We need an order picking robot for small-parts warehouses: a jointed arm that runs on a floor track between two gravity racks and takes three totes along, so that one pass fills three orders. We expect to build about 40 a year. The rack fronts are 2.2 m apart with the track midway, and packs wait with their front faces 0.4 to 0.9 m above the floor. The arm has to travel at least 3.2 m at up to 2 m/s, and everything that moves must stay within 7 m between the end guards.

Packs weigh up to 4 kg and have a smooth, closed front of at least 180 x 90 mm. They come out of the rack level and go into the tote any way round. Totes are the usual 600 x 400 x 220 mm Euro containers, with up to 10 kg in each. The tool face should be ISO 9409-1-31.5-4-M5, so that customers can fit other grippers. It stands in a dry, dusty hall on a mezzanine, so keep the empty machine under 320 kg. People will step on the track, so its covering has to take 1,000 N.

A cabinet outside the guards gives you 200 V three-phase motor supplies, 24 V, and there is air at 6 bar. If current or air fails, the arm must stay where it is and keep hold of the pack. When power returns it must know its position without a homing run.

**Design reasoning**

## What the aisle asks of the arm

A pack front stands 1,100 mm from the track's middle. With the cups level, the tool takes 255 mm of that (85 to the flange, 170 to the cups). J2 is 100 mm ahead of J1 and 580 mm above the floor. At 0.9 m height the wrist must therefore stand √(745² + 320²) = 811 mm from J2. Links of 380 and 515 mm with a 55 mm elbow offset give 380 + √(515² + 55²) = 898 mm.

The pack weighs 39 N, but starting the turn is harder on it. The outstretched arm has about 18 kg m² about J1 (estimate). J1's peak of 250 N m gives 250 / 18 x 1.25 = 17 m/s² at the cups, and with gravity about 80 N on 4 kg.

## Where the three totes ride

| Layout | Result |
|---|---|
| In a row along the track | The third tote's centre is about 1.4 m from J1; with the cups pointing down the wrist reaches 1.0 m. Loses. |
| Side by side across the track, 480 mm apart | The farthest centre is √(555² + 700²) = 893 mm away; the load is 1.36 m wide in a 2.2 m aisle. Chosen. |

Two 40 x 40 x 5 tubes carry them ahead of the carriage. The totes sit 75 mm off the track's middle, so one tube takes three quarters: 430 N x 0.75 x 510 mm / 7,290 mm³ = 23 MPa. With only the left tote empty it is 29 MPa.

## Moving 160 kg at 2 m/s

| Track drive | Result |
|---|---|
| Ball screw, 32 mm | Needs 3,000 rpm at 40 mm lead; a 4 m screw whirls at about 300 rpm. Loses. |
| AT10 belt, 100 mm wide | 250 mm a turn; 480 rpm at the pulley, 3,840 at the motor through 8:1. Chosen. |

The 1.5 kW motor gives 4.77 N m x 8 x 0.95 / 39.8 mm = about 900 N. The carriage runs on size 25 rails 210 mm apart. The outstretched arm tips it with about 230 N m, or 0.5 kN on each block rated at 26.5 kN.

The bed is two aluminium extrusions of 2,160 mm, so that each pair of rail seats is milled in one set-up. Its section of 6,500 mm² weighs 76 kg over 4.32 m. The same section in steel would add 145 kg and break the mass limit.

## Six joints round one harness

A motor in line with J2 would stack 48 + 30 + 130 = 208 mm across a shoulder that is 148 mm thick, and would block the reducer's bore. J1 to J5 therefore have hollow or flat strain wave reducers, with the motor alongside on a toothed belt. At J1 to J4 the harness runs through the bores in smooth liners. J6 takes a motor-mount unit, where only lines to the tool would need the middle.

Held level with 4 kg, and with estimated link masses of 15, 10, 6 and 4 kg, J2 needs 9.81 x (15 x 0.19 + 10 x 0.38 + 6 x 0.66 + 4 x 0.98 + 4 x 1.15) = 188 N m.

| Axis | Needs, N m | Rated / peak, N m | Set by |
|---|---|---|---|
| J1 | acceleration only | 118 / 250 | reducer, size 32 |
| J2 | 188 | 244 / 380 | 750 W, 192:1 |
| J3 | 70 | 111 / 160 | 600 W, 114:1 |
| J4, J5 | 12 each (estimate) | 17 / 25 | 150 W, 104:1; the motor alone works out at 16 |
| J6 | 0.8 of drag | 5.4 / 12 | reducer, size 14 |

Crossed roller bearings in the reducers carry the links. A separate ball bearing takes the belt's pull at J1 to J4. Each motor has a brake; J2's holds 3.2 x 192 = 614 N m.

## Holding a pack that may be turned any way

Two 80 mm cups on 84 mm centres cover 164 x 80 mm, inside the smallest pack front. They pull 340 N, or 170 N in shear at a friction of 0.5, twice the 80 N asked. Each cup sits on a sprung stem with 12 mm of travel.

| Air and signal across J6 | Result |
|---|---|
| Free hose loop | At the cups' radius of 42 mm, a hose end travels 132 mm for half a turn each way, on a wrist that also bends ±120°. Loses. |
| Through the reducer | The 8 mm bore is filled by the motor's shaft. Loses. |
| Rotary union with slip rings | No line changes length with J6; costs 54 mm and 0.8 N m. Chosen. |

Suction is on when the valve has no current, and non-return valves hold the vacuum when air fails. Only the blow-off releases a pack.

## When the controller fails

J1 to J3 have padded stops just beyond their range. J1's peak torque puts 250 / 0.088 = 2.8 kN on an 18 mm pin of S355, 40 mm above its socket: 2,840 N x 40 mm / 573 mm³ = 198 MPa, and it yields at 345. A full-speed crash bends the pin at an estimated 12 to 16 kN; that the castings outlast this has yet to be worked out. J3's dog bends likewise. At each end of the track two shock absorbers take 320 J of motion and 120 J of drive push, against 800 J.

## Pieces at 40 a year

| Family | Material | Process | What it asks of the shape |
|---|---|---|---|
| Base, shoulder, upper arm, elbow, forearm | A356 | sand casting, milled | walls of 5 mm or more, 1.5° draft, 2.5 mm stock, openings for cores |
| Wrist housing, carriage, adapter plate, cheeks | 6061-T6 | milling | few set-ups |
| Pulley shafts, trunnion | 7075-T6 | turning, milling | teeth smaller than the bearing's bore |
| Track shafts, flange adapter | C45 | turning | shoulders that locate |
| Tool flange, cup stems | stainless 303 | turning | simple bores |
| Beams, trays, tubes | 6063-T6 | sawn stock | constant section |
| Motor plates, belt plate; J3 dog | S235; S355 | laser | flat outline |
| Tote trays, mast, valve plate | 5052-H32 | laser, some bent | even thickness |
| Covers, clips, saddles | PA12 | nylon powder printing | 3 mm skins |

Milling the shoulder from solid would start with a block of 433 x 299 x 148 mm, 52 kg. Moulds for nine different covers don't suit 40 sets.

Motors, reducers, bearings, belts, rails, absorbers, rotary union, valve, ejector and cups are bought.

## Cables and air

A self-supporting flat cable loops from the track's end to a mast on the carriage. Beyond the far head it lies on the tail tray. Lips bent up from that tray's 8 mm sheet would pinch the cable, so 3 mm strips are screwed to its edges. The harness parts at a connector in the elbow. Vacuum hoses and the sensor lead run outside the forearm and bow over J5 to the union's housing.

## Building and servicing

The track is built first, then base, shoulder, upper arm, elbow, forearm and wrist, with the harness drawn on through each link. Then the covers are closed, and the gripper, tote frame and mast follow. The track belt's ends lie ahead of the carriage, so lifting one tray reaches them. The J1 belt is slipped off through the base's front window and taken out at the back, with the arm in place.

## Check against the brief

| Target | Verdict |
|---|---|
| Packs at 1.1 m, 0.4 to 0.9 m high | Met: 811 of 898 mm at the worst height |
| 4 kg | Not shown for J4 and J5: with the pack's centre of mass 100 mm from the cups they need about 12 + 39 N x 0.1 m = 16 N m each, all that their motors give, so both must get stronger ones. J2 needs 192 of 244. Cycle heating to be tested |
| 180 x 90 mm front, any way round | Met in size: 164 x 80 mm, and J6 turns ±360°. Only 5 mm is left above and below the cups, so the aim at real packs is to be tested |
| Three totes, 10 kg each | Met for load (29 MPa in tubes that yield at 170), and for tote centres with packs up to 0.2 m deep: to lift one over the far tote's rim the wrist stands √(793² + 392²) = 885 of 898 mm from J2. Far outer corners can't be reached with the cups pointing straight down. The buyer must say whether they, or deeper packs, are needed; if so, the links must grow |
| 3.2 m travel, 2 m/s | Met: 3,605 mm between overtravel switches; 3,840 of 5,000 rpm, for short moves |
| 7 m bay | Met empty: 3,825 + 2 x 1,253 mm = 6.33 m with the arm outstretched and the absorbers fully in. A held pack 0.3 m deep at each end makes it 6.93 m; for packs over 0.33 m the stroke must shrink, so their greatest depth is to be asked |
| Under 320 kg | Estimated at 258 to 284 kg; to be weighed |
| 1,000 N step | Met by estimate for head covers and tail tray, whose sheet yields at 160 MPa. The four trays see 75 MPa of 170 on the free edge; a step on an end corner, where less metal shares it, still has to be calculated. Head covers and tail tray are 8 mm thick, since in 3 mm sheet they would see 444 and 521 MPa only 100 mm out. The head covers see 1,000 N x 113 mm / 1,600 mm³ = 71 MPa at the free edge. The tail tray, 335 mm long, is bent down at its free end to two feet on the floor: 1,000 N x 335 mm / 4 / 1,365 mm³ = 61 MPa |
| ISO tool face | Met: four M5 threads on a 31.5 mm circle; the union repeats its recess and pin hole |
| Dry, dusty hall | Most covers seal on foam, but wrist cap and valve box don't, and need gaskets too; to be tested |
| 200 V, 24 V, 6 bar | Met; the encoders also need 5 V from the cabinet, where each motor's servo drive gives it |
| Stays put and keeps the pack | Met at rest without current: J2's brake holds 614 N m against 192, and suction stays on. Whether the cups keep a pack when all brakes drop at full speed must be worked out; holding time without air to be tested, and a vacuum tank added if it is short |
| No homing run | Met: absolute encoders, backed by cells |

The brakes sit ahead of the belts, so a broken J2 or J3 belt lets that link fall and could hurt someone. Before release both joints need a second spring brake on the pulley shaft, with a sensor that drops it when the belt breaks; its torque, and the room for it round the harness, have to be worked out. The model doesn't have these brakes and sensors yet.

Three weak spots stay open. J4 to J6 have no hard stops; J4 and J5 need them, since an overrun can tear their cables. Only the controller keeps the folded arm off itself, the mast and the totes, so its forbidden zones must be set and tried first. The union's sizes and drag must be checked against the unit ordered.

design.py (build123d, millimetres) builds the pieces and their assembly, and ends with product, the parts list, where each made piece names the folder of its shop programs. Part 1 of 6:

FILE: design.py
import functools
import math
from bisect import bisect
from collections import defaultdict, namedtuple
from contextlib import contextmanager
from itertools import accumulate

from build123d import *


# ---------------------------------------------------------------- axes and pose
BASE_Z = 230  # floor to the base's underside
J2_OUT, J2_UP = 100, 350  # J1 to J2
UPPER_ARM, ELBOW_OFFSET, FOREARM = 380, 55, 515
FLANGE_REACH, TOOL_REACH = 85, 170
LEAN, DROOP, WRIST_BEND = 8, 40, 67  # upper arm from upright, forearm below level, J5
IDLER_GAP = 5  # the pack of shims under the far head, 4 to 11 in steps of 0.1, which sets the track belt's tension
STROKE_BACK, STROKE_ON = 120, 3505  # up to the rods of the buffers

# The links lie on their sides: X along the arm, Y up, Z along J2, J3 and J5.
BASE = Pos(0, 0, BASE_Z)
SHOULDER = BASE * Pos(-J2_OUT, 0, J2_UP) * Plane.XZ.location
UPPER = SHOULDER * Rot(0, 0, LEAN)
ELBOW = UPPER * Pos(0, UPPER_ARM) * Rot(0, 0, DROOP - LEAN)
FORE = ELBOW * Pos(0, ELBOW_OFFSET)
WRIST = FORE * Pos(-FOREARM, 0) * Rot(0, 0, -WRIST_BEND)
FLIP = Rot(180, 0, 0)
X, Y, Z = Vector(1, 0, 0), Vector(0, 1, 0), Vector(0, 0, 1)
UP = (Align.CENTER, Align.CENTER, Align.MIN)
DOWN = (Align.CENTER, Align.CENTER, Align.MAX)

# ---------------------------------------------------------------- shop standards
WALL, DRAFT, STOCK, FILLET = 5, 1.5, 2.5, 3  # sand castings
SKIN = 3  # printed covers
GASKET, GASKET_GAP = 1.5, 1  # foam under each cover, free and squeezed
THICK_GASKET, REBATE = 3, (5, 2)  # foam against a cast face, and the width and depth of its rebate
LEAD_IN, PLAY = 0.5, 0.04  # chamfer of every seat; clearance off every pilot
PRESS, SLIDE = 0.02, 0.02  # a bearing's turning inner ring is tight on its shaft, and its standing outer ring slides in an H7 seat
# Cap screws are of class 12.9, button screws 10.9; in tapped holes all but the earth screws get medium threadlocker
PITCH = {3: 0.5, 4: 0.7, 5: 0.8, 6: 1, 8: 1.25, 10: 1.5, 12: 1.75}
CLEAR = {3: 3.4, 4: 4.5, 5: 5.5, 6: 6.6, 8: 9, 10: 11, 12: 13.5}
COUNTERBORE = {3: 6, 4: 7.5, 5: 10, 6: 11, 8: 15, 12: 22}
CAP_HEAD = {3: (5.5, 2.5), 4: (7, 3), 5: (8.5, 4), 6: (10, 5), 8: (13, 6), 10: (16, 8), 12: (18, 10)}  # ISO 4762: head, key
BUTTON_HEAD = {4: (7.6, 2.2, 2.5), 5: (9.5, 2.75, 3), 6: (10.5, 3.3, 4)}  # ISO 7380: head, height, key
SUNK_HEAD = {5: (11.2, 3)}  # ISO 10642: head, key
SLOT_WASHER = {4: (12, 1.6), 5: (15, 2)}  # hardened, to the sizes of DIN 7349, and captive on each screw that bears on a slot
LOCK_NUT = {5: (8, 4.7, 6.2), 6: (10, 5.2, 7)}  # ISO 7040: across flats, hexagon, height
TOOTH_WASHER = 0.6  # DIN 6798 A 5.3, flattened
LUG, LUG_BARREL, LUG_REACH = 1.7, 5.5, 18.25  # ring terminal 6 mm2 M5
Grommet = namedtuple("Grommet", "bore hole wall")
HARNESS_GROMMET, ARM_GROMMET = Grommet(28, 32, 8), Grommet(28, 32, WALL)
HOSE_GROMMET, BOX_GROMMET, BEAM_GROMMET = Grommet(6, 12, 13), Grommet(4, 8, 3.5), Grommet(4, 8, 8)

Holes = namedtuple("Holes", "face points d depth kind head sink pitch", defaults=("drill", 0, 0, 0))


def face(origin, out, along=None):
    """A face of a piece; its normal points out of the metal."""
    return Plane(origin, x_dir=along or (Y if abs(out.X) > 0.5 else X), z_dir=out)


def polar(radius, angle):
    return radius * math.cos(math.radians(angle)), radius * math.sin(math.radians(angle))


def circle_of(pcd, count, first=0):
    return [polar(pcd / 2, first + k * 360 / count) for k in range(count)]


def grid(xs, ys):
    return [(x, y) for x in xs for y in ys]


def both(size):
    return -size, size


def tapped(on, points, d, depth, pitch=0):
    return Holes(on, points, d, depth, "tap", pitch=pitch or PITCH[d])


def clearance(on, points, d, through, sink=0):
    return Holes(on, points, CLEAR[d], through + 0.5, "drill", COUNTERBORE[d] if sink else 0, sink)


def countersunk(on, points, d, through):
    return Holes(on, points, CLEAR[d], through + 0.5, "sunk", SUNK_HEAD[d][0])


def counterbores(on, points, d, depth):
    return Holes(on, points, COUNTERBORE[d], depth, "spot")


def reamed(on, points, d, depth):
    return Holes(on, points, d, depth, "ream")


def seat(on, d, depth, cored=0, at=(0, 0)):
    """An H7 bore with a lead-in; cored is the hole that it starts from."""
    return Holes(on, [at], d, depth, "seat", cored)


def opening(on, d, depth, cored=0, at=(0, 0)):
    return Holes(on, [at], d, depth, "open", cored)


CENTRE = [(0, 0)]

# ---------------------------------------------------------------- drive units
Servo = namedtuple("Servo", "watts frame length flange pilot pcd screw shaft reach key grams brake slots slot_screw top_rpm", defaults=[5000])
SERVO_1500 = Servo(1500, 100, 190, 10, 95, 115, 8, 19, 40, 6, 6500, 8, [], 0)  # flange IEC 60072 FF115
SERVO_750 = Servo(750, 80, 130, 8, 70, 90, 5, 19, 32, 6, 2900, 3.2, [(-24, -51), (54, 0), (-24, 51)], 5, 6000)
SERVO_600 = Servo(600, 60, 134, 7, 50, 70, 4, 14, 30, 5, 2100, 2, [(0, -41), (43, 0), (-43, 0)], 5)  # one side stays free for the harness
SERVO_150 = Servo(150, 40, 100, 5, 30, 46, 3, 8, 25, 3, 650, 0.48, [(0, -30), (0, 30)], 4, 6000)
SERVO_100 = Servo(100, 40, 88, 5, 30, 46, 3, 8, 25, 0, 550, 0.32, [], 0)  # plain shaft
BRAKE_FROM, ENCODER_FROM = 0.62, 0.84  # shares of a servo's length
MOTOR_PLATE, TENSION_TRAVEL, SLOT_SCREW = 5, 4, 14

# Hollow strain wave units; z = 0 is the flange's seat, the output looks up.
Unit = namedtuple("Unit", "size ratio torque od flange pcd count screw body depth out_z bore shaft out_d out_pcd out_count out_screw in_z in_d in_pcd in_screw grams")
UNIT_40 = Unit(40, 100, 265, 175, 14, 158, 12, 6, 140, 40, 30, 46, 55, 118, 88, 12, 6, 48, 64, 55, 4, (5236, 1540, 660))
UNIT_32 = Unit(32, 80, 118, 147, 11, 132, 12, 5, 115, 32.5, 25, 36, 44, 97, 72, 12, 5, 39.5, 54, 45, 4, (3060, 900, 400))
UNIT_20 = Unit(20, 80, 34, 95, 8, 84, 12, 3, 74, 25.5, 19, 21, 26, 62, 46, 8, 4, 31.5, 34, 27.5, 3, (938, 276, 120))
UNIT_17 = Unit(17, 80, 22, 84, 7, 74, 12, 3, 64, 7, 22, 19, 24, 54, 40, 6, 4, 13, 32, 25.5, 3, (420, 200, 70))  # flat type
# J6's unit is the motor-mount type. Its input has no bearings: a slit hub is clamped on the motor's shaft, and the wave generator floats on it by an Oldham coupling.
UNIT_14 = Unit(14, 50, 5.4, 74, 7, 64, 8, 3, 54, 26, 19, 8, 18, 45, 34, 8, 3, 37, 24, 0, 3, (483, 142, 74))
HUB_SLIT, HUB_TURN, HUB_SCREW, HUB_WAY_D = 1, 90, face((7.5, 3, -32.5), Y), 8  # the clamp screw's seat, and the plugged hole in the wrist through which it is reached
PILOT, INPUT_PILOT, INPUT_WEB = 3, 2, 4
PIN, PIN_IN = 3, 4  # the dowel that clocks a link on its output, and how far it enters each

# face: between the motor pulley's flanges; relief: the run-out turned under the teeth of the made pulley.
# A groove: its depth, the radii of its root and of the tips beside it, and the span between the tips' centres. tooth: half of the belt's.
Profile = namedtuple("Profile", "name pitch width face relief back land depth root tip span tooth")
HTD5 = Profile("HTD 5M", 5, 15, 17, 2, 1.17, 0.57, 2.16, 1.6, 0.48, 4.2, [(0.58, 1.94), (1.07, 1.61), (1.44, 0.97), (1.8, 0)])
HTD3 = Profile("HTD 3M", 3, 6, 7, 0, 0.82, 0.38, 1.28, 0.95, 0.3, 2.58, [(0.35, 1.15), (0.65, 0.94), (0.88, 0.55), (1.1, 0)])
PULLEY_HUB, PULLEY_RIM = 8, 1.2

Bearing = namedtuple("Bearing", "name bore od width grams")
B61816, B61813, B61809, B6205 = Bearing("61816", 80, 100, 10, 150), Bearing("61813", 65, 85, 10, 130), Bearing("61809", 45, 58, 7, 40), Bearing("6205", 25, 52, 15, 130)
BEARING_LIP, END_FLOAT = 2, 0.5  # the outer ring floats clear of the lip, so that the stack puts no thrust on the unit
FLOAT = 0.4  # play in which a cap or the trunnion centres itself on its bearing before it is screwed tight
Cap = namedtuple("Cap", "bearing spigot play od pcd screw")
LARGE_CAP, SMALL_CAP = Cap(B61816, 106, 0.08, 134, 121, 5), Cap(B61809, 62, PLAY, 79, 71, 3)
BRIDGE_POSTS, BRIDGE_SIZE = grid(both(52), both(52)), 124
LINER_BUSH = (1.2, 8, 2)  # the bell mouth in a liner's end: wall, length inside, radius of its lip; at J1 to J3 no wider than the tube, so that it passes the unit's bore
LINER_PILOT, LINER_PCD, LINER_FLANGE = 1, 8, (15, 3)  # the liners of J1 to J3 are screwed to their links; diameters as more than the tube's
STEADY_SCREWS, STEADY_LEG, STEADY, STEADY_SEAT = circle_of(SMALL_CAP.pcd, 2, 90), 15, 9, 6  # the long J4 liner's free end turns in a steady on the bearing cap

# ---------------------------------------------------------------- suction cup and board standoff, as sold
SUCTION_D = 80  # lip diameter, free
SUCTION_H = 22  # height of the rubber
SUCTION_NECK = 9  # height of the neck
SUCTION_WALL = 4  # wall thickness at the neck
SUCTION_POST = 12  # diameter of the spigot that holds the cup
SUCTION_BARB = 1.05  # how far the barb that keeps the cup on stands out of the spigot
SUCTION_CAVITY = 6.5  # depth of the hollow
SUCTION_PADS = 8  # pads in the hollow, on which the pack bears
SUCTION_DT = 13.16  # thread diameter, major
SUCTION_PITCH = 1.337  # thread pitch
SUCTION_LT = 9.5  # thread length
SUCTION_HEX = 17  # width across flats
SUCTION_HEX_H = 6  # height of the hexagon
SUCTION_BORE = 6  # suction bore
HEX_M = 3  # both threads, major diameter
HEX_PITCH = 0.5  # thread pitch
HEX_L = 8  # length of the hexagon, the height that it gives
HEX_STUD = 6  # stud length
HEX_AF = 5.5  # width across flats
HEX_DEPTH = 6  # female thread depth

# ---------------------------------------------------------------- base
FOOT_SIZE, FOOT_HEIGHT, FOOT_BOLTS, FOOT_DOWELS = 240, 18, grid(both(100), both(100)), grid(both(108), [-72])
COLUMN_R, COLUMN_TOP, DECK_UNDER, J1_SEAT, WELL_D, WELL_FLOOR, UNIT_WELL_D = 118, 189, 157, 170, 204, 182, 150
HUMP_HALF, HUMP_FRONT, HUMP_BACK, HUMP_TOP = 74, 113, 282, 203
MOTOR_LID, MOTOR_HATCH, BASE_EARTH = (-62, 62, 122, 236, 14), 45, (0, 95)
LID_SCREWS = grid(both(48), (133, 225))
# The J1 belt is tensioned and changed on the carriage. Its motor plate is clamped from above, down three wells under the lid, against a nut ring;
# through the front window the belt is slipped off its pulley and under the saddle, and it leaves at the back, over the connector plate.
POST_R, POST_GRIP, POST_WELL_D, NUT_RING = 8, 28, 11, (96, 128)
NUT_RING_RELIEF = 11  # the ends of the motor's four screws stand through its plate, and slide in these reliefs
NOSE_HALF, NOSE_FRONT, NOSE_TOP = 68, -126, 96
WINDOW, WINDOW_Z, WINDOW_COVER, WINDOW_SCREWS = (90, 50), 50, (124, 72, 3), grid(both(55), both(22))
HATCH, HATCH_Z, CONNECTOR_PLATE = (92, 140), 95, (120, 168, 6)
BASE_SOCKET_Y, BATTERY_BOARD_Y, SIGNAL_SOCKET, BASE_UNION = -45, 35, (-12, -10), (-34, -10)  # from the middle of the connector plate
SOCKET_CUTOUT, SOCKET_SCREWS = (86, 35), grid(both(51.5), both(16))  # bulkhead housing of size 16 B
UNION, SIGNAL_PLUG = (14, 1, -14, 14), (16, 1.5, -8, 55)  # bulkhead fittings: thread, pitch, inner and outer end
BATTERY_BOARD, BATTERY_BOARD_SCREWS, BATTERY_PLUG_Y = (76, 64), grid(both(33), both(27)), 21
CELLS_Y, HOLDER_PEGS, HOLDER_PEG_D = (-18, 1), [(-23.24, 6), (23.24, -6)], 2.64  # Keystone 2460 holders, for AA cells
BOARD, STANDOFF = 1.6, HEX_L
HARNESS_D, HARNESS_UP, SADDLE, SADDLE_SCREWS = 22, 15, (50, 14, 30), grid(both(19), [0])
SADDLE_OUT, SADDLE_SPACER = 53, 25  # the base's saddle hangs from the bearing bridge, so that the arm is wired and lifted off as a unit
PAD_CUTTER = 20
# J1's stop is a steel nose, let into the turntable, that meets a mild steel pin in the base 1.6 degrees beyond the range. The pin bears the drive's peak torque;
# a crash at full speed and reach (130 J) bends it by 15 mm in its slot, at 12 to 16 kN or 1400 N m at most, and it is then renewed.
J1_STOP_R, J1_STOP, J1_NOSE, J1_NOSE_ANGLE, J1_PAD, J1_STOP_SCREWS = 88, (20, 48, 10), 9, 2.5, (18, 8, 2), grid([0], both(15))
STOP_PLAY = 0.1
J1_PIN, J1_PIN_HEAD, J1_PIN_SOCKET, J1_PIN_SLOT, J1_PIN_BOSS = 18, 14, 50, (20, 56, 35), (19, 96)
J1_FIXED_STOP = Rot(0, 0, -45) * Pos(J1_STOP_R, 0, WELL_FLOOR)
J1_MOVING_STOP = Rot(0, 0, 45) * Pos(J1_STOP_R, 0) * FLIP
TURNTABLE_D, TURNTABLE_Z, TURNTABLE = 224, 192, 20
TURNTABLE_BOLTS, TURNTABLE_DOWELS = grid(both(83), both(28)), grid([0], both(58))

# ---------------------------------------------------------------- shoulder
DRUM_R, DRUM_EDGE, EAR, EAR_R = 161, 20, (145, 115), 36
DRUM_NEAR, DRUM_FAR = 68, 80
SOLE = TURNTABLE_Z + TURNTABLE - J2_UP
SHOULDER_OUTLINE = [(0, 0, DRUM_R), (30 - DRUM_R, -150, 30), (236, -150, 36), (236, -105, 36), (183, 19, -25), (188, 58, -30), (*EAR, EAR_R)]
SHOULDER_COVER = [(0, 0, 88), (22, -108, 26), (230, -108, 26)]
SHOULDER_COVER_DEPTH, SHOULDER_COVER_PCD, SHOULDER_COVER_TAIL = 66, 114, (222, -110)
J2_BELT_ANGLE = -30
HARNESS_HOLE, HARNESS_HOLE_D = polar(86, J2_BELT_ANGLE), HARNESS_GROMMET.hole  # inside the belt's loop, so that the belt lifts off over the harness
# J2's stops are two blocks keyed into bosses of the far wall, each behind a rubber buffer. From full speed, with the drive still pushing,
# a buffer takes 210 J in 14 mm at 41 kN: 120 MPa on the key's pocket and 25 kN on each screw
J2_FORWARD, J2_BACK, J2_OVERRUN = 135, 90, 1.5
J2_BLOCK, J2_FOOT, J2_PAD, J2_BOSS, J2_GUSSET = (36, 50, 46), (22, 49, 7), (48, 40, 30), 24, 60
J2_STOP_SCREWS = grid([J2_FOOT[0] / 2 + 0.5], both(13))
J2_DOG_FACE, J2_DOG_LEVER = 32, 112  # forward, a lug of the upper arm meets the buffer; backward its flank does, on the rib of the J3 motor
J2_STOPS = [face((J2_DOG_FACE + J2_PAD[2], -J2_DOG_LEVER, -DRUM_FAR), -Z), face((206, -99, -DRUM_FAR), -Z, Vector(polar(1, -85.5)))]
SHOULDER_HAND_HOLE, HAND_HOLE_D = (136, -62), 80  # in the far wall, behind the J2 motor's plug
BUSH_D, BUSH_FLANGE, BUSH_BORE, BUSH_LENGTH, BUSH_RIM = 24, 34, 16, 6, 3

# ---------------------------------------------------------------- upper arm
ARM_NEAR, ARM_RIM, ARM_WELL = -85, -226, 17
ARM_HUB_R, ARM_HEAD_R = 88, 98
ARM_BOX = (100, 318)  # between the hubs a second wall closes the section against twisting
ARM_HARNESS_Z, ARM_HARNESS_X, ARM_HARNESS_RISE, ARM_HARNESS_ARCH = -140, -42, 290, ARM_RIM - 50  # past the motor, and up inside the belt's loop
ARM_SADDLE = face((0, 90, ARM_HARNESS_Z + HARNESS_UP), -Z)
ARM_OUTLINE = [(0, 0, ARM_HUB_R), (99, 278, -40), (0, UPPER_ARM, ARM_HEAD_R), (-99, 278, -40)]
ARM_LUG = [(-36, -130, 6), (J2_DOG_FACE - 6, -130, 6), (J2_DOG_FACE - 6, -75, 6)]  # as it stands against the forward buffer
ARM_LUG_DEPTH, ARM_GUSSET = 44, [(16, 62, 5), (80, 80, 5)]  # the gusset backs the lug inside
ARM_SPLIT, ARM_SEAM, ARM_SEAM_FOAM, ARM_COVER_FLANGE = 103, 4, (152, 6), 4
ARM_CAP_SCREWS, ARM_COVER_SCREWS = [(0, -79), *grid(both(70), [84])], [*grid(both(66), [122]), *grid(both(89), [UPPER_ARM]), (0, UPPER_ARM + 89)]
ARM_BULGE = [(0, 160, 32), (0, 218, 57), (99, 278, -44), (42, UPPER_ARM - 42, 32), (42, UPPER_ARM + 42, 32), (-42, UPPER_ARM + 42, 32), (-42, UPPER_ARM - 42, 32), (-99, 278, -44), (0, 218, 57)]
STOP_R, STOP_TURN, STOP_BLOCK, STOP_PAD = 141, 5, (36, 30, 12), (12, 30, 12)
J3_RAISE, J3_LOWER = 133, 27
J3_STOP = Pos(0, UPPER_ARM, ARM_NEAR) * Rot(0, 0, STOP_TURN) * Pos(0, -STOP_R)

# ---------------------------------------------------------------- elbow
ELBOW_R, ELBOW_FRONT, ELBOW_BACK = 116, -96, 120
ELBOW_HALF, ELBOW_HUB, ELBOW_PAD, DOG_Z = 63, -80, 76, -72.5
# rows: x, y from, y to, z from, z to, fullness of the section
ELBOW_ROWS = [(-106, -17, 127, -72, 72, 2), (-85, -19, 129, -72, 72, 2.1), (-40, -28, 140, -71, 71, 3), (30, -42, 152, -70, 70, 4.5), (90, -52, 158, -70, 70, 5), (130, -54, 159, -70, 70, 5)]
ELBOW_COVER_ROWS = [(ELBOW_BACK, -54, 159, -70, 70, 5), (165, -54, 160, -69, 69, 5), (200, -52, 159, -68, 68, 5)]
ELBOW_COVER_EDGE = 24
GROMMETS, GROMMET_Z, GROMMET_D = [(138, 98), (176, -22)], 72, HOSE_GROMMET.hole
SPARE_WAY, SPARE_WAY_D = (99, 95), 20  # shut by a blind grommet until a second tool lead is wanted
HARNESS_PLUG, HARNESS_PLUG_SCREWS = (-12, 3, 32), grid([0], both(25))  # socket's end, flange, plug's end
HARNESS_PLUG_D, HARNESS_PLUG_Y, ELBOW_UNION = 34, -6, (0, 44)
DOG_ANGLES, DOG_SCREWS, DOG_ZERO, DOG_WIDTH, DOG, DOG_RING = (197, 35), [(67, 0), (93, 0)], 81, 20, 8, (58, 76)  # both dogs of J3 are arms of one ring
DOG_ARM = [(60, -26), (105, -10), (156, -10), (156, 20), (125, 10), (105, 10), (60, 26)]  # its slanted flank meets the pad just beyond the range; a crash bends its neck
VALVE_PLATE = 6
VALVE_PLATE_OUTLINE = [(-74, -86), (38, -86), (38, -44), (92, -44), (92, 44), (38, 44), (38, 86), (-74, 86)]
VALVE_BOX, VALVE_BOX_X, VALVE_BOX_SCREWS = (78, 168, 50), -5, grid(both(31), both(76))
VALVE_LID_Z = 36  # the lid parts through the four grommets, so that the leads are laid in with their plugs on
TOOL_BOARD, TOOL_BOARD_SCREWS, TOOL_PLUG_X = (50, 90), grid(both(20), both(40)), 17
EJECTOR, EJECTOR_AT, EJECTOR_SCREWS = (22, 150, 30), (-61, -8), grid([0], both(55))
VALVE, VALVE_AT, VALVE_SCREWS = (36, 56, 26), (66, -15), grid([4], both(20))

# ---------------------------------------------------------------- forearm
NECK_D, NECK_END_D, NECK_LENGTH = 144, 138, 34
SEAL = (70, 85, 8)
HUB_FROM, HUB_TO, HUB_D, HUB_END_D = -132, -203, 136, 112
HUB_SPIGOT, HUB_PCD = 80, 94
FOREARM_ROWS = [(-FOREARM - 5, -52, 52, -82, 82, 5), (-430, -53, 53, -74, 74, 5), (-330, -54, 54, -65, 65, 5), (-265, -55, 55, -62, 62, 4.5), (-225, -56, 56, -58, 58, 2.7), (-194, -56, 56, -56, 56, 2)]
FORK_R, FORK_HALF, FORK_GAP, FORK_ROOT, FORK_HOLE = 54, 50, 40, -410, 58
FOREARM_COVER = [(-FOREARM, 0, 48), (-275, 0, 45)]  # 2 inside the edge of the milled flat that it seals on
FOREARM_BULGE = [(-FOREARM, 0, 31), (-325, 0, 29)]
FOREARM_COVER_DEPTH, FOREARM_BULGE_DEPTH = 20, 35
FOREARM_CLIPS, FOREARM_SCREWS, J6_CABLE_HOLE = [(-440, 0), (-325, 0)], [(-258, 0), *grid([-420], both(36))], (-343, 18)
FOREARM_WINDOW = (-397, -332, -28, 28, 8)  # in the far wall, round the J5 motor's plug and the lead to J6
CLIP, CLIP_WAYS = (14, 42, 9), [(-9, 6.4), (9, 6.4), (15.5, 4.4)]
WRIST_BOW = 110  # from the forearm's middle to where the gripper's lines cross the axis of J5

# ---------------------------------------------------------------- wrist and gripper
WRIST_SIZE, WRIST_CORNER, WRIST_FRONT, WRIST_BACK, J6_MOTOR_X = 76, 10, -48, 30, -5
WRIST_POCKET, WRIST_CHANNEL, WRIST_CAP_DEPTH = 44, (10, 32), 60
TRUNNION_SPIGOT, TRUNNION_BORE, TRUNNION_SCREWS = 20, 16, circle_of(34, 3, 60)
ADAPTER_D, ADAPTER, ADAPTER_SCREWS, ADAPTER_SPIGOT = 58, 7, circle_of(50, 6, 30), 16
FLANGE_D, FLANGE, FLANGE_RECESS, FLANGE_PCD, FLANGE_PIN = 40, 11, 20, 31.5, 5  # ISO 9409-1-31.5-4-M5
# Vacuum and the pack sensor's cores cross J6 in a rotary union with slip rings. Its shaft has the tool flange's pattern at both ends,
# and the gripper is screwed on through it; its housing runs on the shaft, and a forked arm on the wrist holds it by a pin.
ROTARY_D, ROTARY_HEIGHT, ROTARY_SHAFT, ROTARY_HEAD, ROTARY_GAP = 60, 54, 42, (54, 13), 1
ROTARY_INLET_Z, ROTARY_INLETS_X, ROTARY_PAD, ROTARY_PIN = 12, (-14, 0, 14), (44, 14, 31), (6, 44)  # all behind the sweep of the cups' fittings
ROTARY_OUTLET_R, ROTARY_OUTLET_ANGLES = 26, (-105, -75, 140)  # as the inlets: first cup, second cup, pack sensor
ROTARY_PORT, STRAIGHT_FITTING = (5, 5), (10, 18)  # diameter and length of an M5 port and of its push-in fitting
SENSOR_SOCKET, SENSOR_PLUG, SENSOR_PITCH = (8, 7), (10, 30), 1  # M8 connector to IEC 61076-2-104
GRIPPER_LOOP = 72  # how far the lines that turn with the gripper stand out; they stay inside the cups' sweep
TORQUE_ARM, TORQUE_ARM_X, TORQUE_ARM_SCREWS, TORQUE_ARM_RIM = 3, -38, grid([0], both(12)), 7
TORQUE_ARM_REACH = FLANGE_REACH + ROTARY_INLET_Z + TORQUE_ARM_X
TORQUE_FORK, TORQUE_FORK_TIP, TORQUE_FORK_PLAY = 18, 6, 0.3  # width, length beyond the pin, play on the pin
BAR_Z, BAR, TENON, MORTISE, CUPS = 78, 14, (19, 14), 4, grid(both(42), [0])
POST_FOOT, POST_D, POST_LENGTH = 8, 20, BAR_Z + MORTISE - ROTARY_HEIGHT
PACK_SENSOR, PACK_SENSOR_WELL = (0, 36), (15, 8)  # sunk in the bar's back, so that its lens stands 1 proud of the front and looks past both cups
CUP_HEIGHT = SUCTION_HEX_H + SUCTION_H  # two cups of 170 N bear 170 N in shear at a friction of 0.5: twice the 82 N that 4 kg ask when J1 starts with its peak torque
FITTING_AXIS, FITTING_REACH = 13, 21
BAR_OUTLINE = [(*CUPS[0], 14), (0, 0, 15), (*CUPS[1], 14), (*PACK_SENSOR, 11)]
STEM_D, STEM_FROM, STEM_COLLAR, STEM_TO, STEM_TRAVEL, GUIDE_FLANGE = 10, 59, 125, TOOL_REACH - CUP_HEIGHT, 12, 1
# Each stem runs in two bushes, 48 over their ends: a level 4 kg pack drags on it with 10 N, against the spring's 19 to 32 N.
GUIDE_FROM, GUIDE_TO, GUIDE_D, GUIDE_BUSH = 65, STEM_COLLAR - STEM_TRAVEL, 18, (12, 9)
COLLAR_D, COLLAR_FLATS = 23, (19, 8)
SPRING_D, SPRING_WIRE, SPRING_FREE = 22, 1.5, 52
SPRING_FITTED = STEM_COLLAR - BAR_Z - BAR
TOOL = WRIST * face((-FLANGE_REACH, 0, 0), -X).location

# ---------------------------------------------------------------- the five belted joints
# face: where motor plate and bearing sit on the carrying link, X toward the motor; reach: from there down to the unit's seat;
# hub: the output's face in the next link, Z into that link; web: the metal under the output's screws.
Stage = namedtuple("Stage", "name unit servo profile driven driver belt face reach level bearing hub web liner turn")
J1 = Stage("J1", UNIT_32, SERVO_750, HTD5, 40, 32, 105, face((0, 0, J1_SEAT - 102), -Z, Y), 102, 23.5, B61813, face((0, 0, PILOT), Z), 10, (34, 1.5), -90)
J2 = Stage("J2", UNIT_40, SERVO_750, HTD5, 48, 25, 97, face((0, 0, DRUM_NEAR), Z, Vector(polar(1, J2_BELT_ANGLE))), 126, 23.5, B61816, face((0, 0, ARM_NEAR - PILOT), -Z), 12, (42, 1.5), 180)
J3 = J1._replace(name="J3", servo=SERVO_600, driver=28, belt=104, face=face((0, UPPER_ARM, ARM_RIM), -Z, -Y), reach=ARM_NEAR - ARM_WELL - ARM_RIM, hub=face((0, 0, ELBOW_HUB + PILOT), Z))
J4 = Stage("J4", UNIT_20, SERVO_150, HTD3, 44, 34, 83, face((ELBOW_BACK, ELBOW_OFFSET, 0), X), ELBOW_BACK - ELBOW_FRONT, 19, B61809, face((ELBOW_FRONT - UNIT_20.out_z, 0, 0), -X), 10, (19, 1), 0)
J5 = Stage("J5", UNIT_17, SERVO_150, HTD3, 44, 34, 135, face((-FOREARM, 0, FORK_HALF), Z), -UNIT_17.flange, 25.5, None, face((0, 0, WRIST_SIZE / 2 - PILOT), -Z, Y), 6, None, -90)

# ---------------------------------------------------------------- joint zeros
# With the shoulder toward the left rack, the upper arm upright, the forearm level and the wrist straight, a gauge pin passes through
# reamed holes on both sides of J1, J2, J3 and J5, and a gauge key lies in the notches on both sides of J4 and J6.
ZERO_PIN, ZERO_NOTCH = 5, 6
J1_ZERO, J2_ZERO, J3_ZERO, J5_ZERO = (0, 92), (48, 90), polar(DOG_ZERO, DOG_ANGLES[0]), (-39, 18)
J4_NOTCH = (65, 90)  # radius of its root, angle

# ---------------------------------------------------------------- track
BEAM_WIDTH, BEAM_HEIGHT, BEAM_Z, BEAM_START, TROUGH, TROUGH_FLOOR = 240, 100, 35, -520, 152, 7
BEAM_LENGTH = 2160  # the bed is two beams end to end, so that the rail seats of each are milled in one set-up
BEAM_STOCK, BEAM_LIP = 1.5, 4  # milled off the seats and the shoulder; the shoulder's height
BED = Pos(0, BEAM_START + BEAM_LENGTH, BEAM_Z)
BEAMS = [BED * Pos(0, y) for y in both(BEAM_LENGTH / 2)]
BEAM_TOP = BEAM_Z + BEAM_HEIGHT
BEAM_SIDE = face((-BEAM_WIDTH / 2, 0, 0), -X, -Y)
BEAM_EARTH, BEAM_LEAD_HOLES = (980, 28), [(1030, 50), (-760, 50)]
SIDE_X = (BEAM_WIDTH + TROUGH) / 4  # middle of the beam's two chambers
RAIL_X, RAIL, RAIL_PITCH, RAIL_SINK = 105, (23, 22), 60, 9  # profile rail size 25
RAIL_SCREWS = range((RAIL_PITCH - BEAM_LENGTH) // 2, BEAM_LENGTH // 2, RAIL_PITCH)
BLOCK, BLOCK_Y, BLOCK_SCREWS = (48, 84, 40), 140, grid(both(17.5), both(17.5))
FOOT_BAR, FOOT_BARS, FOOT_X = (420, 80, 12), both(700), 180
FOOT_BAR_SCREWS = grid(both(SIDE_X), both(22))
FISH_PLATE, FISH_PLATE_SCREWS = (40, 260, 12), grid([0], (*both(50), *both(110)))
CHEEK, CHEEK_LENGTH, CHEEK_SINK, PULLEY_Y = (BEAM_WIDTH - TROUGH) / 2, 110, 14, -55
CHEEK_SCREWS, JACK_SCREWS = grid([-10], (10, 90)), grid([10], (10, 90))
CHEEK_OUTLINE = [(0, 0), (0, BEAM_HEIGHT), (-10, BEAM_HEIGHT), (-10, 168), (-35, 168), (-55, BEAM_HEIGHT), (-CHEEK_LENGTH, BEAM_HEIGHT), (-CHEEK_LENGTH, 0)]
BUFFER, BUFFER_PITCH, BUFFER_STROKE, BUFFER_Z = (33, 190), 1.5, 100, 147  # hydraulic shock absorbers, threaded all along
BUFFER_ROD, BUFFER_BUTTON, BUFFER_NUT = 10, (25, 14), (40, 6)
TRACK_TEETH, TRACK_PITCH, TRACK_BELT, TRACK_BELT_BACK, TRACK_BELT_LAND = 25, 10, 100, 1.1, 0.9  # AT10
TRACK_R = TRACK_TEETH * TRACK_PITCH / math.tau
TRACK_SEAT, TRACK_COLLAR, TRACK_SHOULDER, TRACK_STUB, TRACK_STUB_END = 30, 54, 82, 20, 160
TRACK_PRESS = 0.012  # k5 under the bearings
TRACK_KEYS = [(8, 7, 70, 0, TRACK_SEAT), (6, 6, 28, 142, TRACK_STUB)]  # DIN 6885: width, height, length, middle, shaft
GEARBOX, GEARBOX_SCREWS = (100, 110), grid(both(43), both(25))
GEARBOX_RATIO = 8  # 3840 rpm at 2 m/s; the loaded carriage has ten times the rotor's inertia
# The trays are a tread: an extrusion whose flange is screwed to the beam all along, under the rail blocks. A step of 1000 N on the free edge gives 75 MPa.
TRAY, TRAY_FROM, TRAY_TO, TRAY_LIP, HEAD_COVER = 6, -58, 76, (3, 14), 8
COVER_BEND = 1.5  # inner radius of the head covers' and the tail tray's bends, in thicknesses
TRAY_TOP = BEAM_HEIGHT + TRAY
TRAY_LENGTH, TRAY_SCREWS = BEAM_LENGTH / 2 - 1, grid([86], range(-495, 496, 90))
TRAY_FLANGE = (79.5, 93, 4.5)  # from, to, thickness
SLIDE_STRIP, SLIDE_STRIPS_X = (30, 1.5), both(28)  # the belt's return run lies on them with 25 N in all; each bridges the joint of the beams
TAIL_LENGTH, TAIL_LIP_FROM, TAIL_LIP_SCREWS = 335, 30, grid((-120, 0, 120), [0])  # the tail tray carries the band's loop beyond the far head
TAIL_FOOT_FROM, TAIL_FOOT_Y, TAIL_FOOT_X = 270, 300, 40  # its free end is bent down, and in again to a flange on two levelling feet
FEED_SCREWS, HEAD_COVER_END, HEAD_COVER_Z = grid(both(50), [-45]), (BEAM_WIDTH, 64, 5), (30, 70)
HEAD_COVER_SCREWS = grid(both(SIDE_X), HEAD_COVER_Z)
CARRIAGE, CARRIAGE_Z = (265, 380, 30), BEAM_TOP + BLOCK[2]
DECK, DECK_Y = (340, 480, 25), 50  # the adapter plate
DECK_WELL, DECK_WELL_Y = (110, 150, 15), 25  # under the J1 pulley and the saddle, for the belt to pass
DECK_SCREWS, DECK_DOWELS = grid(both(45), (-160, 160)) + grid(both(100), [0]), grid([0], both(160))
DOG_FOOT, DOG_FOOT_Y, DOG_WINDOW, DOG_WINDOW_Y, DOG_WEB, DOG_WEB_X = (148, 386, 5), -118, (80, 200, 10), -50, (9, 150), -67
CLAMP, CLAMP_WIDTH, CLAMP_TEETH, CLAMP_GROOVE = 12, 128, 6, (5, 2.5, 30)  # a groove's floor, depth and flank, for the AT10 tooth
CLAMPS_Y = (-280, -215)  # both lie ahead of the carriage: with one tray lifted off, the belt is changed while the arm stays on
CLAMP_GROOVES = [(k - (CLAMP_TEETH - 1) / 2) * TRACK_PITCH for k in range(CLAMP_TEETH)]
CLAMP_SCREWS = grid(both(56), both(1.5 * TRACK_PITCH))
BELT_DOG_Z = BEAM_Z + BEAM_HEIGHT / 2 + TRACK_R + TRACK_BELT_BACK
BELT_DOG = CARRIAGE_Z - BELT_DOG_Z - DOG_FOOT[2]
BELT_SCREWS, BELT_DOG_SCREWS = [(x, y + middle) for middle in CLAMPS_Y for x, y in CLAMP_SCREWS], grid([DOG_WEB_X], range(-64, 65, 32))
SWITCH_X, SWITCHES_Y, SWITCH_Z, CAM = -145, (-760, 865), 125, (24, 180, 6)  # the cam covers each switch from 10 before the buffers to the end of their stroke
SWITCH_BRACKET, SWITCH_SCREWS = (40, 44, 80, 3), grid(both(12), [-64])
CAM_SCREWS = grid([SWITCH_X], both(30))

# ---------------------------------------------------------------- totes and mast
TOTE, TOTE_X, TOTE_Y, TOTE_PITCH, TOTE_INSET, HAND_HOLE = (400, 600, 220), 75, -700, 480, 15, (138, 26)
SIDE_TUBE, SIDE_TUBE_X, SIDE_TUBE_SPAN, SIDE_TUBE_SCREWS = (40, 40, 5), 148, (-920, 580), (-60, 110, 265)
CROSS_TUBE, CROSS_TUBE_LENGTH, CROSS_TUBE_Y = (50, 25, 3), 1320, 180
FRAME_TOP = BASE_Z + SIDE_TUBE[1]
TOTE_TRAY, TOTE_TRAY_SCREWS = (384, 586, 28, 2), grid(both(150), both(CROSS_TUBE_Y))
TOTE_TRAY_NOTCH, TOTE_TRAY_WINDOW, TOTE_SENSOR_HOLE, TOTE_SENSOR_SIGHT = 10, (244, 286, 30), 8.5, 20  # each sensor looks up from inside a cross tube
LEAD_D, LEAD_LIFT, SIDE_TIES, CROSS_TIES, TIE = 4, 2.1, (320, -200, -420), both(270), (4.8, 1.3)
MAST_Y, MAST_TOP, MAST, MAST_FLANGE, MAST_SHELF, MAST_BEND, MAST_HOLES_Y = 530, 672, 6, 46, 80, 1.5, 30
MAST_OUTLINE = [(-168, FRAME_TOP), (168, FRAME_TOP), (168, 300), (288, 350), (288, 480), (270, 480), (270, 525), (212, 525), (212, 430), (168, 430), (88, 645), (88, MAST_TOP), (-70, MAST_TOP), (-70, 645), (-168, 300)]
BAND_X, BAND_D, BAND_LEADS, BAND_LOOP_Y = 9, 17, 7, 2415
BAND_LEAD_D = 16
BAND = [BAND_X + (k - (BAND_LEADS - 1) / 2) * BAND_D for k in range(BAND_LEADS)]
# Both support chains end in steel links, each bolted twice to the mast's shelf; they take the upper run's 8 N m and its push and pull.
# The clamp plate lies on them and presses a rubber pad 2 into the five leads between
CHAIN_END, BAND_CLAMP, BAND_PAD, BAND_CLAMP_Y = (16, 64, 19), (126, 60, 8), (84, 56, 5), 48
BAND_CLAMP_SCREWS = grid(both(BAND[-1] - BAND_X), both(BAND_CLAMP_Y - MAST_HOLES_Y))
SHELF_HOLES = [(BAND_X + x, BAND_CLAMP_Y + y) for x, y in BAND_CLAMP_SCREWS]
TERMINAL_BOX, TERMINAL_BOX_AT, TERMINAL_BOX_SCREWS = (122, 120, 80), (227, 424), [(-40, -40), (45, -40), (45, 40)]
REGULATOR, REGULATOR_AT, REGULATOR_SCREWS = (62, 42, 60), (241, 508), grid(both(18), [0])
PRESSURE_LEAD = (20, 25)  # the pressure switch's lead drops into the terminal box: beside the regulator, and ahead of the mast
MAST_EARTH = (110, 384)


# ================================================================ belts
def pitch_radius(stage, teeth):
    return teeth * stage.profile.pitch / math.tau


def centres(stage):
    """The distance between the pulleys at which the belt is taut."""
    r1, r2 = pitch_radius(stage, stage.driven), pitch_radius(stage, stage.driver)
    free = stage.belt * stage.profile.pitch - math.pi * (r1 + r2)
    return (free + math.sqrt(free**2 - 8 * (r1 - r2) ** 2)) / 4


def belt_point(stage, s, out):
    """The point s along the belt, clockwise from the top of the driven pulley, and out from the pitch line."""
    r1, r2, c = pitch_radius(stage, stage.driven), pitch_radius(stage, stage.driver), centres(stage)
    a = math.asin((r1 - r2) / c)
    run, wrap = c * math.cos(a), r2 * (math.pi - 2 * a)
    if s < run:
        return (r1 + out) * math.sin(a) + s * math.cos(a), (r1 + out) * math.cos(a) - s * math.sin(a)
    if s < run + wrap:
        x, y = polar(r2 + out, 90 - math.degrees(a + (s - run) / r2))
        return c + x, y
    s -= run + wrap
    if s < run:
        return c + (r2 + out) * math.sin(a) - s * math.cos(a), -(r2 + out) * math.cos(a) - s * math.sin(a)
    return polar(r1 + out, math.degrees(a - (s - run) / r1) - 90)


def pulley_turns(stage):
    """The angles at which a groove of the driven and of the motor's pulley holds a tooth."""
    teeth = [belt_point(stage, (k + 0.5) * stage.profile.pitch, 0) for k in range(stage.belt)]
    (x1, y1), (x2, y2) = min(teeth), max(teeth)
    return math.degrees(math.atan2(y1, x1)), math.degrees(math.atan2(y2, x2 - centres(stage)))


def motor_face(stage):
    return Plane(stage.face.location * Pos(centres(stage), 0))


def unit_face(stage):
    return Plane(stage.face.location * Pos(0, 0, -stage.reach) * FLIP)


def flange_holes(on, unit, depth):
    return tapped(on, circle_of(unit.pcd, unit.count), unit.screw, depth)


def plate_holes(stage, depth):
    return tapped(motor_face(stage), stage.servo.slots, stage.servo.slot_screw, depth)


def cap_holes(on, cap, depth):
    return tapped(on, circle_of(cap.pcd, 3), cap.screw, depth)


def pin_point(unit):
    return polar(unit.out_pcd / 2, 180 / unit.out_count)


def pin_hole(unit, hub):
    return reamed(Plane(hub.location * FLIP), from_below([pin_point(unit)]), PIN, PIN_IN + 1)


def liner_points(stage):
    return circle_of(stage.liner[0] + LINER_PCD, 3)


def liner_threads(stage):
    return tapped(Plane(stage.hub.location * FLIP), liner_points(stage), 3, stage.web + 1)


def output_holes(stage):
    """Pilot, screw holes and liner seat of the link that sits on a unit's output."""
    unit, floor = stage.unit, Plane(stage.hub.location * FLIP)
    return {"output pilot": seat(floor.offset(PILOT), unit.out_d, PILOT),
            "output screws": clearance(floor, circle_of(unit.out_pcd, unit.out_count), unit.out_screw, stage.web + STOCK),
            "pin": pin_hole(unit, stage.hub),
            "liner bore": seat(floor, stage.liner[0] + LINER_PILOT, stage.web + STOCK + 1),
            "liner screws": liner_threads(stage)}


# ================================================================ holes of each piece
UNDER = face((0, 0, 0), -Z)
BASE_BACK = face((0, HUMP_BACK, HATCH_Z), Y, -X)
BASE_FRONT = face((0, NOSE_FRONT, WINDOW_Z), -Y)
SHOULDER_FAR, SHOULDER_NEAR, SHOULDER_SOLE = face((0, 0, -DRUM_FAR), -Z), face((0, 0, DRUM_NEAR), Z), face((J2_OUT, SOLE, 0), -Y)
ARM_FACE, ARM_BACK = face((0, 0, ARM_NEAR), Z), face((0, 0, ARM_RIM), -Z, -X)
VALVE_PAD = face((0, 0, ELBOW_PAD), Z)
DOG_PADS = [face((0, 0, DOG_Z), -Z, Vector(polar(1, angle))) for angle in DOG_ANGLES]
FORK_NEAR, FORK_FAR, FOREARM_BACK = face((0, 0, FORK_HALF), Z), face((0, 0, -FORK_HALF), -Z), face((HUB_TO, 0, 0), X)
J5_SUPPORT = face((-FOREARM, 0, -FORK_HALF), -Z)
WRIST_FAR, WRIST_REAR = face((0, 0, -WRIST_SIZE / 2), -Z), face((WRIST_BACK, 0, 0), X)
J6_SEAT, J6_MOTOR = face((WRIST_FRONT, 0, 0), -X), face((J6_MOTOR_X, 0, 0), X)
TORQUE_ARM_SEAT = face((TORQUE_ARM_X, -WRIST_SIZE / 2, 0), -Y)
ROTARY_INLETS = [face((x, -ROTARY_PAD[2], ROTARY_INLET_Z), -Y).location for x in ROTARY_INLETS_X]
ROTARY_OUTLETS = [Rot(0, 0, angle) * face((ROTARY_OUTLET_R, 0, ROTARY_HEIGHT - ROTARY_HEAD[1] / 2), X).location for angle in ROTARY_OUTLET_ANGLES]
CHEEK_SIDE = face((CHEEK / 2, PULLEY_Y, BEAM_HEIGHT / 2), X)
CHEEK_SEAT = TRACK_SHOULDER + B6205.width - TROUGH / 2
CHEEK_END = face((0, -CHEEK_LENGTH, 0), -Y)
HUB_REAR, HUB_FRONT = J4.hub.origin.X - HUB_FROM, J4.hub.origin.X - HUB_TO
TRUNNION = FORK_HALF - WRIST_SIZE / 2 + B61809.width
BRIDGE = B61813.width + BEARING_LIP


def level(z):
    return Plane.XY.offset(z)


def from_below(points):
    return [(x, -y) for x, y in points]


NECK_NOTCH, HUB_NOTCH = (level(NECK_LENGTH), *J4_NOTCH), (face((0, 0, HUB_REAR), -Z, -X), *J4_NOTCH)
WRIST_NOTCH, FLANGE_NOTCH = (J6_SEAT, WRIST_SIZE / 2 - 2.5, 0), (level(5 - FLANGE), ADAPTER_D / 2 - 3, 0)

BASE_HOLES = {
    "well": opening(level(COLUMN_TOP), WELL_D, COLUMN_TOP - WELL_FLOOR, UNIT_WELL_D - 8),
    "unit well": opening(level(WELL_FLOOR), UNIT_WELL_D, WELL_FLOOR - J1_SEAT, UNIT_32.body - 6),
    "unit bore": seat(unit_face(J1), UNIT_32.body, 14, UNIT_32.body - 6),
    "unit screws": flange_holes(unit_face(J1), UNIT_32, 15),
    "driver holes": Holes(level(WELL_FLOOR), TURNTABLE_BOLTS, 15, WELL_FLOOR - DECK_UNDER + 2),
    "stop pin": reamed(Plane(J1_FIXED_STOP).offset(-J1_PIN_SLOT[2]), CENTRE, J1_PIN, J1_PIN_SOCKET),
    "zero": reamed(level(WELL_FLOOR), [J1_ZERO], ZERO_PIN, 10),
    "bolts": clearance(UNDER, FOOT_BOLTS, 12, FOOT_HEIGHT),
    "spot faces": counterbores(level(FOOT_HEIGHT), FOOT_BOLTS, 12, 2),
    "dowels": reamed(UNDER, from_below(FOOT_DOWELS), 8, FOOT_HEIGHT + 1),
    "bridge screws": tapped(J1.face, BRIDGE_POSTS, 5, 12),
    "motor plate screws": clearance(motor_face(J1), J1.servo.slots, J1.servo.slot_screw, POST_GRIP),
    "screw wells": Holes(level(HUMP_TOP), [tuple(motor_face(J1).from_local_coords(point))[:2] for point in J1.servo.slots], POST_WELL_D, HUMP_TOP - J1.face.origin.Z - POST_GRIP, "spot"),
    "window screws": tapped(BASE_FRONT, WINDOW_SCREWS, 4, 12),
    "connector plate screws": tapped(BASE_BACK, grid(both(53), both(72)), 4, 14),
    "earth": tapped(BASE_BACK, [BASE_EARTH], 5, 14),
    "lid screws": tapped(level(HUMP_TOP), LID_SCREWS, 4, 10),
}
TURNTABLE_HOLES = {
    "output screws": clearance(level(PILOT + J1.web), circle_of(UNIT_32.out_pcd, UNIT_32.out_count), 5, J1.web),
    "pin": pin_hole(UNIT_32, J1.hub),
    "liner screws": liner_threads(J1),
    "dowels": reamed(level(TURNTABLE), TURNTABLE_DOWELS, 8, 10),
    "bolts": clearance(level(TURNTABLE), TURNTABLE_BOLTS, 8, TURNTABLE - 9),
    "bolt heads": counterbores(UNDER, TURNTABLE_BOLTS, 8, 9),
    "stop screws": tapped(level(TURNTABLE), [tuple((J1_MOVING_STOP * Pos(point)).position)[:2] for point in J1_STOP_SCREWS], 6, 12),
    "zero": reamed(level(TURNTABLE), [J1_ZERO], ZERO_PIN, TURNTABLE + 1),
}
SHOULDER_HOLES = {
    "well": opening(SHOULDER_FAR, UNIT_40.od + 5, DRUM_NEAR + DRUM_FAR - J2.reach, UNIT_40.body - 8),
    "unit bore": seat(unit_face(J2), UNIT_40.body, 15, UNIT_40.body - 8),
    "unit screws": flange_holes(unit_face(J2), UNIT_40, 16),
    **{f"stop screws {k}": tapped(on.offset(-J2_FOOT[2] - 0.5), J2_STOP_SCREWS, 10, 20) for k, on in enumerate(J2_STOPS, 1)},
    "far bush": seat(SHOULDER_FAR, BUSH_D, 9, at=from_below([EAR])[0]),
    "hand hole": opening(SHOULDER_FAR, HAND_HOLE_D, 10, at=from_below([SHOULDER_HAND_HOLE])[0]),
    "zero": reamed(SHOULDER_FAR, from_below([J2_ZERO]), ZERO_PIN, 10),
    "cap bore": opening(J2.face, LARGE_CAP.spigot + FLOAT, 10, LARGE_CAP.spigot - 8),
    "cap screws": cap_holes(J2.face, LARGE_CAP, 11),
    "fixture screws": clearance(J2.face, circle_of(LARGE_CAP.spigot + 11, 6, 30), 5, 9),  # the cap covers them
    "motor plate screws": plate_holes(J2, 11),
    "harness hole": opening(SHOULDER_NEAR, HARNESS_HOLE_D, 10, at=HARNESS_HOLE),
    "cover screw": tapped(SHOULDER_NEAR, [SHOULDER_COVER_TAIL], 4, 11),
    "near bush": seat(SHOULDER_NEAR, BUSH_D, 11, at=EAR),
    "bolts": tapped(SHOULDER_SOLE, TURNTABLE_BOLTS, 8, 19),
    "dowels": reamed(SHOULDER_SOLE, TURNTABLE_DOWELS, 8, 12),
    "cable way": opening(SHOULDER_SOLE, 60, 9),
}
UPPER_ARM_HOLES = {
    **output_holes(J2),
    "well": opening(ARM_FACE, UNIT_32.od + 5, ARM_WELL, UNIT_32.body - 6, (0, UPPER_ARM)),
    "unit bore": seat(unit_face(J3), UNIT_32.body, 13, UNIT_32.body - 6),
    "unit screws": flange_holes(unit_face(J3), UNIT_32, 14),
    "stop screws": tapped(Plane(J3_STOP), grid([0], both(7.5)), 6, 13),
    "J2 zero": reamed(ARM_FACE, [J2_ZERO], ZERO_PIN, WALL + 2),
    "J3 zero": reamed(ARM_FACE, [(J3_ZERO[0], UPPER_ARM + J3_ZERO[1])], ZERO_PIN, 31),
    "saddle screws": tapped(ARM_SADDLE, SADDLE_SCREWS, 4, 11),
    "screw face": opening(J2.hub.offset(J2.web + STOCK), 104, STOCK),
    "bridge screws": tapped(J3.face, BRIDGE_POSTS, 5, 12),
    "motor plate screws": plate_holes(J3, 13),
    "harness hole": opening(ARM_BACK, HARNESS_HOLE_D, WALL + 1, at=(0, ARM_HARNESS_RISE)),
    "cover screws": tapped(ARM_BACK, ARM_CAP_SCREWS + ARM_COVER_SCREWS, 4, 10),
}
ELBOW_HOLES = {
    **output_holes(J3),
    "front dog": tapped(DOG_PADS[0], DOG_SCREWS, 6, 17),
    "rear dog": tapped(DOG_PADS[1], DOG_SCREWS, 6, 17),
    "zero": reamed(DOG_PADS[0], [(DOG_ZERO, 0)], ZERO_PIN, 8),
    "hand hole": opening(VALVE_PAD, 90, 20, 80),
    "spare way": opening(level(ELBOW_ROWS[-1][4]), SPARE_WAY_D, 8, at=SPARE_WAY),
    "spot faces": Holes(J3.hub.offset(J3.web + STOCK), circle_of(UNIT_32.out_pcd, UNIT_32.out_count), 12, STOCK, "spot"),
    "liner face": Holes(J3.hub.offset(J3.web + STOCK), CENTRE, J3.liner[0] + LINER_FLANGE[0] + 1, STOCK, "spot"),
    "valve plate screws": tapped(VALVE_PAD, [polar(54, angle) for angle in (70, 110, 250, 290)], 5, 13),
    "unit bore": seat(unit_face(J4), UNIT_20.body, 14, UNIT_20.body - 6),
    "unit screws": flange_holes(unit_face(J4), UNIT_20, 9),
    "neck screws": tapped(unit_face(J4), circle_of(118, 4, 45), 5, 15),
    "cap bore": opening(J4.face, SMALL_CAP.spigot + FLOAT, 12, SMALL_CAP.spigot - 6),
    "cap screws": cap_holes(J4.face, SMALL_CAP, 12),
    "motor plate screws": plate_holes(J4, 12),
    "harness hole": opening(J4.face, HARNESS_HOLE_D, 12, at=(HARNESS_PLUG_Y - ELBOW_OFFSET, 0)),
    "connector screws": tapped(J4.face, [(HARNESS_PLUG_Y - ELBOW_OFFSET, y) for _, y in HARNESS_PLUG_SCREWS], 4, 12),
    "air union": tapped(J4.face, [(ELBOW_UNION[0] - ELBOW_OFFSET, ELBOW_UNION[1])], UNION[0], 12, UNION[1]),
    "cover screws": tapped(J4.face, [(-92, -22), (-92, 22), (82, -44), (82, 44)], 4, 12),
}
NECK_HOLES = {"screws": clearance(level(NECK_LENGTH), ELBOW_HOLES["neck screws"].points, 5, NECK_LENGTH, 13)}
HUB_HOLES = {
    "output screws": clearance(UNDER, circle_of(UNIT_20.out_pcd, UNIT_20.out_count), 4, J4.web),
    "pin": pin_hole(UNIT_20, Plane.XY),
    "forearm screws": clearance(level(HUB_FRONT), circle_of(HUB_PCD, 6), 5, HUB_FRONT - HUB_REAR - 40),
    "screw heads": counterbores(face((0, 0, HUB_REAR), -Z), circle_of(HUB_PCD, 6), 5, 40),
}
FOREARM_HOLES = {
    "unit bore": seat(J5.face, UNIT_17.body, 11),
    "unit screws": flange_holes(J5.face, UNIT_17, 11),
    "motor plate screws": plate_holes(J5, 12),
    "near cover screws": tapped(FORK_NEAR, FOREARM_CLIPS + FOREARM_SCREWS, 4, 12),
    "cap bore": seat(J5_SUPPORT, SMALL_CAP.spigot, 11),
    "cap screws": cap_holes(J5_SUPPORT, SMALL_CAP, 11),
    "zero": reamed(J5_SUPPORT, from_below([J5_ZERO]), ZERO_PIN, 11),
    "far cover screws": tapped(FORK_FAR, FOREARM_CLIPS + FOREARM_SCREWS, 4, 12),
    "hub bore": seat(FOREARM_BACK, HUB_SPIGOT, 5, 70),
    "hub screws": tapped(FOREARM_BACK, circle_of(HUB_PCD, 6), 5, 11),
}
WRIST_HOLES = {
    "screw heads": counterbores(WRIST_FAR, circle_of(UNIT_17.out_pcd, UNIT_17.out_count, 30), 4, WRIST_SIZE - PILOT - J5.web),
    "trunnion bore": opening(WRIST_FAR, TRUNNION_SPIGOT + FLOAT, 14),
    "trunnion screws": tapped(WRIST_FAR, TRUNNION_SCREWS, 4, 9),
    "zero": reamed(WRIST_FAR, from_below([J5_ZERO]), ZERO_PIN, 6),
    "output pilot": seat(level(WRIST_SIZE / 2), UNIT_17.out_d, PILOT),
    "output screws": clearance(level(WRIST_SIZE / 2 - PILOT), circle_of(UNIT_17.out_pcd, UNIT_17.out_count, 30), 4, J5.web),
    "pin": pin_hole(UNIT_17, J5.hub),
    "unit bore": seat(J6_SEAT, UNIT_14.body, UNIT_14.depth + 0.5),
    "motor pilot": seat(J6_SEAT.offset(-UNIT_14.depth - 0.5), SERVO_100.pilot, J6_MOTOR_X - WRIST_FRONT - UNIT_14.depth),
    "clamp way": Holes(Plane(J6_SEAT.location * Rot(0, 0, -HUB_TURN) * HUB_SCREW.location).offset(WRIST_SIZE / 2 - HUB_SCREW.origin.Y), CENTRE, HUB_WAY_D, 29),
    "unit screws": flange_holes(J6_SEAT, UNIT_14, 10),
    "motor screws": tapped(J6_MOTOR, circle_of(SERVO_100.pcd, 4, 45), 3, 6),
    "cap screws": tapped(WRIST_REAR, grid(both(32), [0]), 3, 8),
    "torque arm screws": tapped(TORQUE_ARM_SEAT, TORQUE_ARM_SCREWS, 4, 9),
}
TRUNNION_HOLES = {"screws": clearance(level(TRUNNION), TRUNNION_SCREWS, 4, TRUNNION, 6)}
ADAPTER_HOLES = {
    "output screws": clearance(level(ADAPTER), circle_of(UNIT_14.out_pcd, UNIT_14.out_count), 3, ADAPTER, 3.3),
    "pin": reamed(level(ADAPTER), [pin_point(UNIT_14)], PIN, ADAPTER + 1),
    "flange screws": tapped(level(ADAPTER), ADAPTER_SCREWS, 3, 11),
}
FLANGE_HOLES = {
    "screws": clearance(level(5 - FLANGE), ADAPTER_SCREWS, 3, 5),
    "tool screws": tapped(level(0), circle_of(FLANGE_PCD, 4, 45), 5, 13),
    "pin": reamed(level(0), [(FLANGE_PCD / 2, 0)], FLANGE_PIN, 7),
}
POST_HOLES = {
    "screws": clearance(UNDER, circle_of(FLANGE_PCD, 4, 45), 5, POST_FOOT),
    "pin": reamed(UNDER, [(FLANGE_PCD / 2, 0)], FLANGE_PIN, POST_FOOT + 1),
    "bar screw": tapped(level(POST_LENGTH), CENTRE, 6, 13),
}
BAR_HOLES = {
    "screw": clearance(UNDER, CENTRE, 6, BAR),
    "guides": reamed(UNDER, CUPS, GUIDE_D, BAR + 1),
    "sensor well": Holes(UNDER, from_below([PACK_SENSOR]), *PACK_SENSOR_WELL, "spot"),
    "sensor": tapped(UNDER, from_below([PACK_SENSOR]), 8, BAR + 2, 1),
}
BRIDGE_HOLES = {
    "bearing seat": seat(UNDER, B61813.od + SLIDE, B61813.width + END_FLOAT),
    "shaft hole": opening(UNDER.offset(-B61813.width), B61813.od - 5, BEARING_LIP + 0.5),
    "screws": clearance(level(BRIDGE), BRIDGE_POSTS, 5, BRIDGE, 5),
    "saddle screws": tapped(level(BRIDGE), [(SADDLE_OUT, y) for y, _ in SADDLE_SCREWS], 4, BRIDGE + 2),
}
STOP_HOLES = {"screws": clearance(level(STOP_BLOCK[2]), UPPER_ARM_HOLES["stop screws"].points, 6, STOP_BLOCK[2], 6.5)}
J1_STOP_HOLES = {"screws": clearance(Plane.XY, J1_STOP_SCREWS, 6, J1_STOP[2], 6.5)}
J2_STOP_HOLES = {"screws": clearance(level(J2_BLOCK[2]), J2_STOP_SCREWS, 10, J2_BLOCK[2] + J2_FOOT[2])}
NUT_RING_HOLES = {"screws": tapped(level(MOTOR_PLATE), J1.servo.slots, J1.servo.slot_screw, MOTOR_PLATE + 2)}
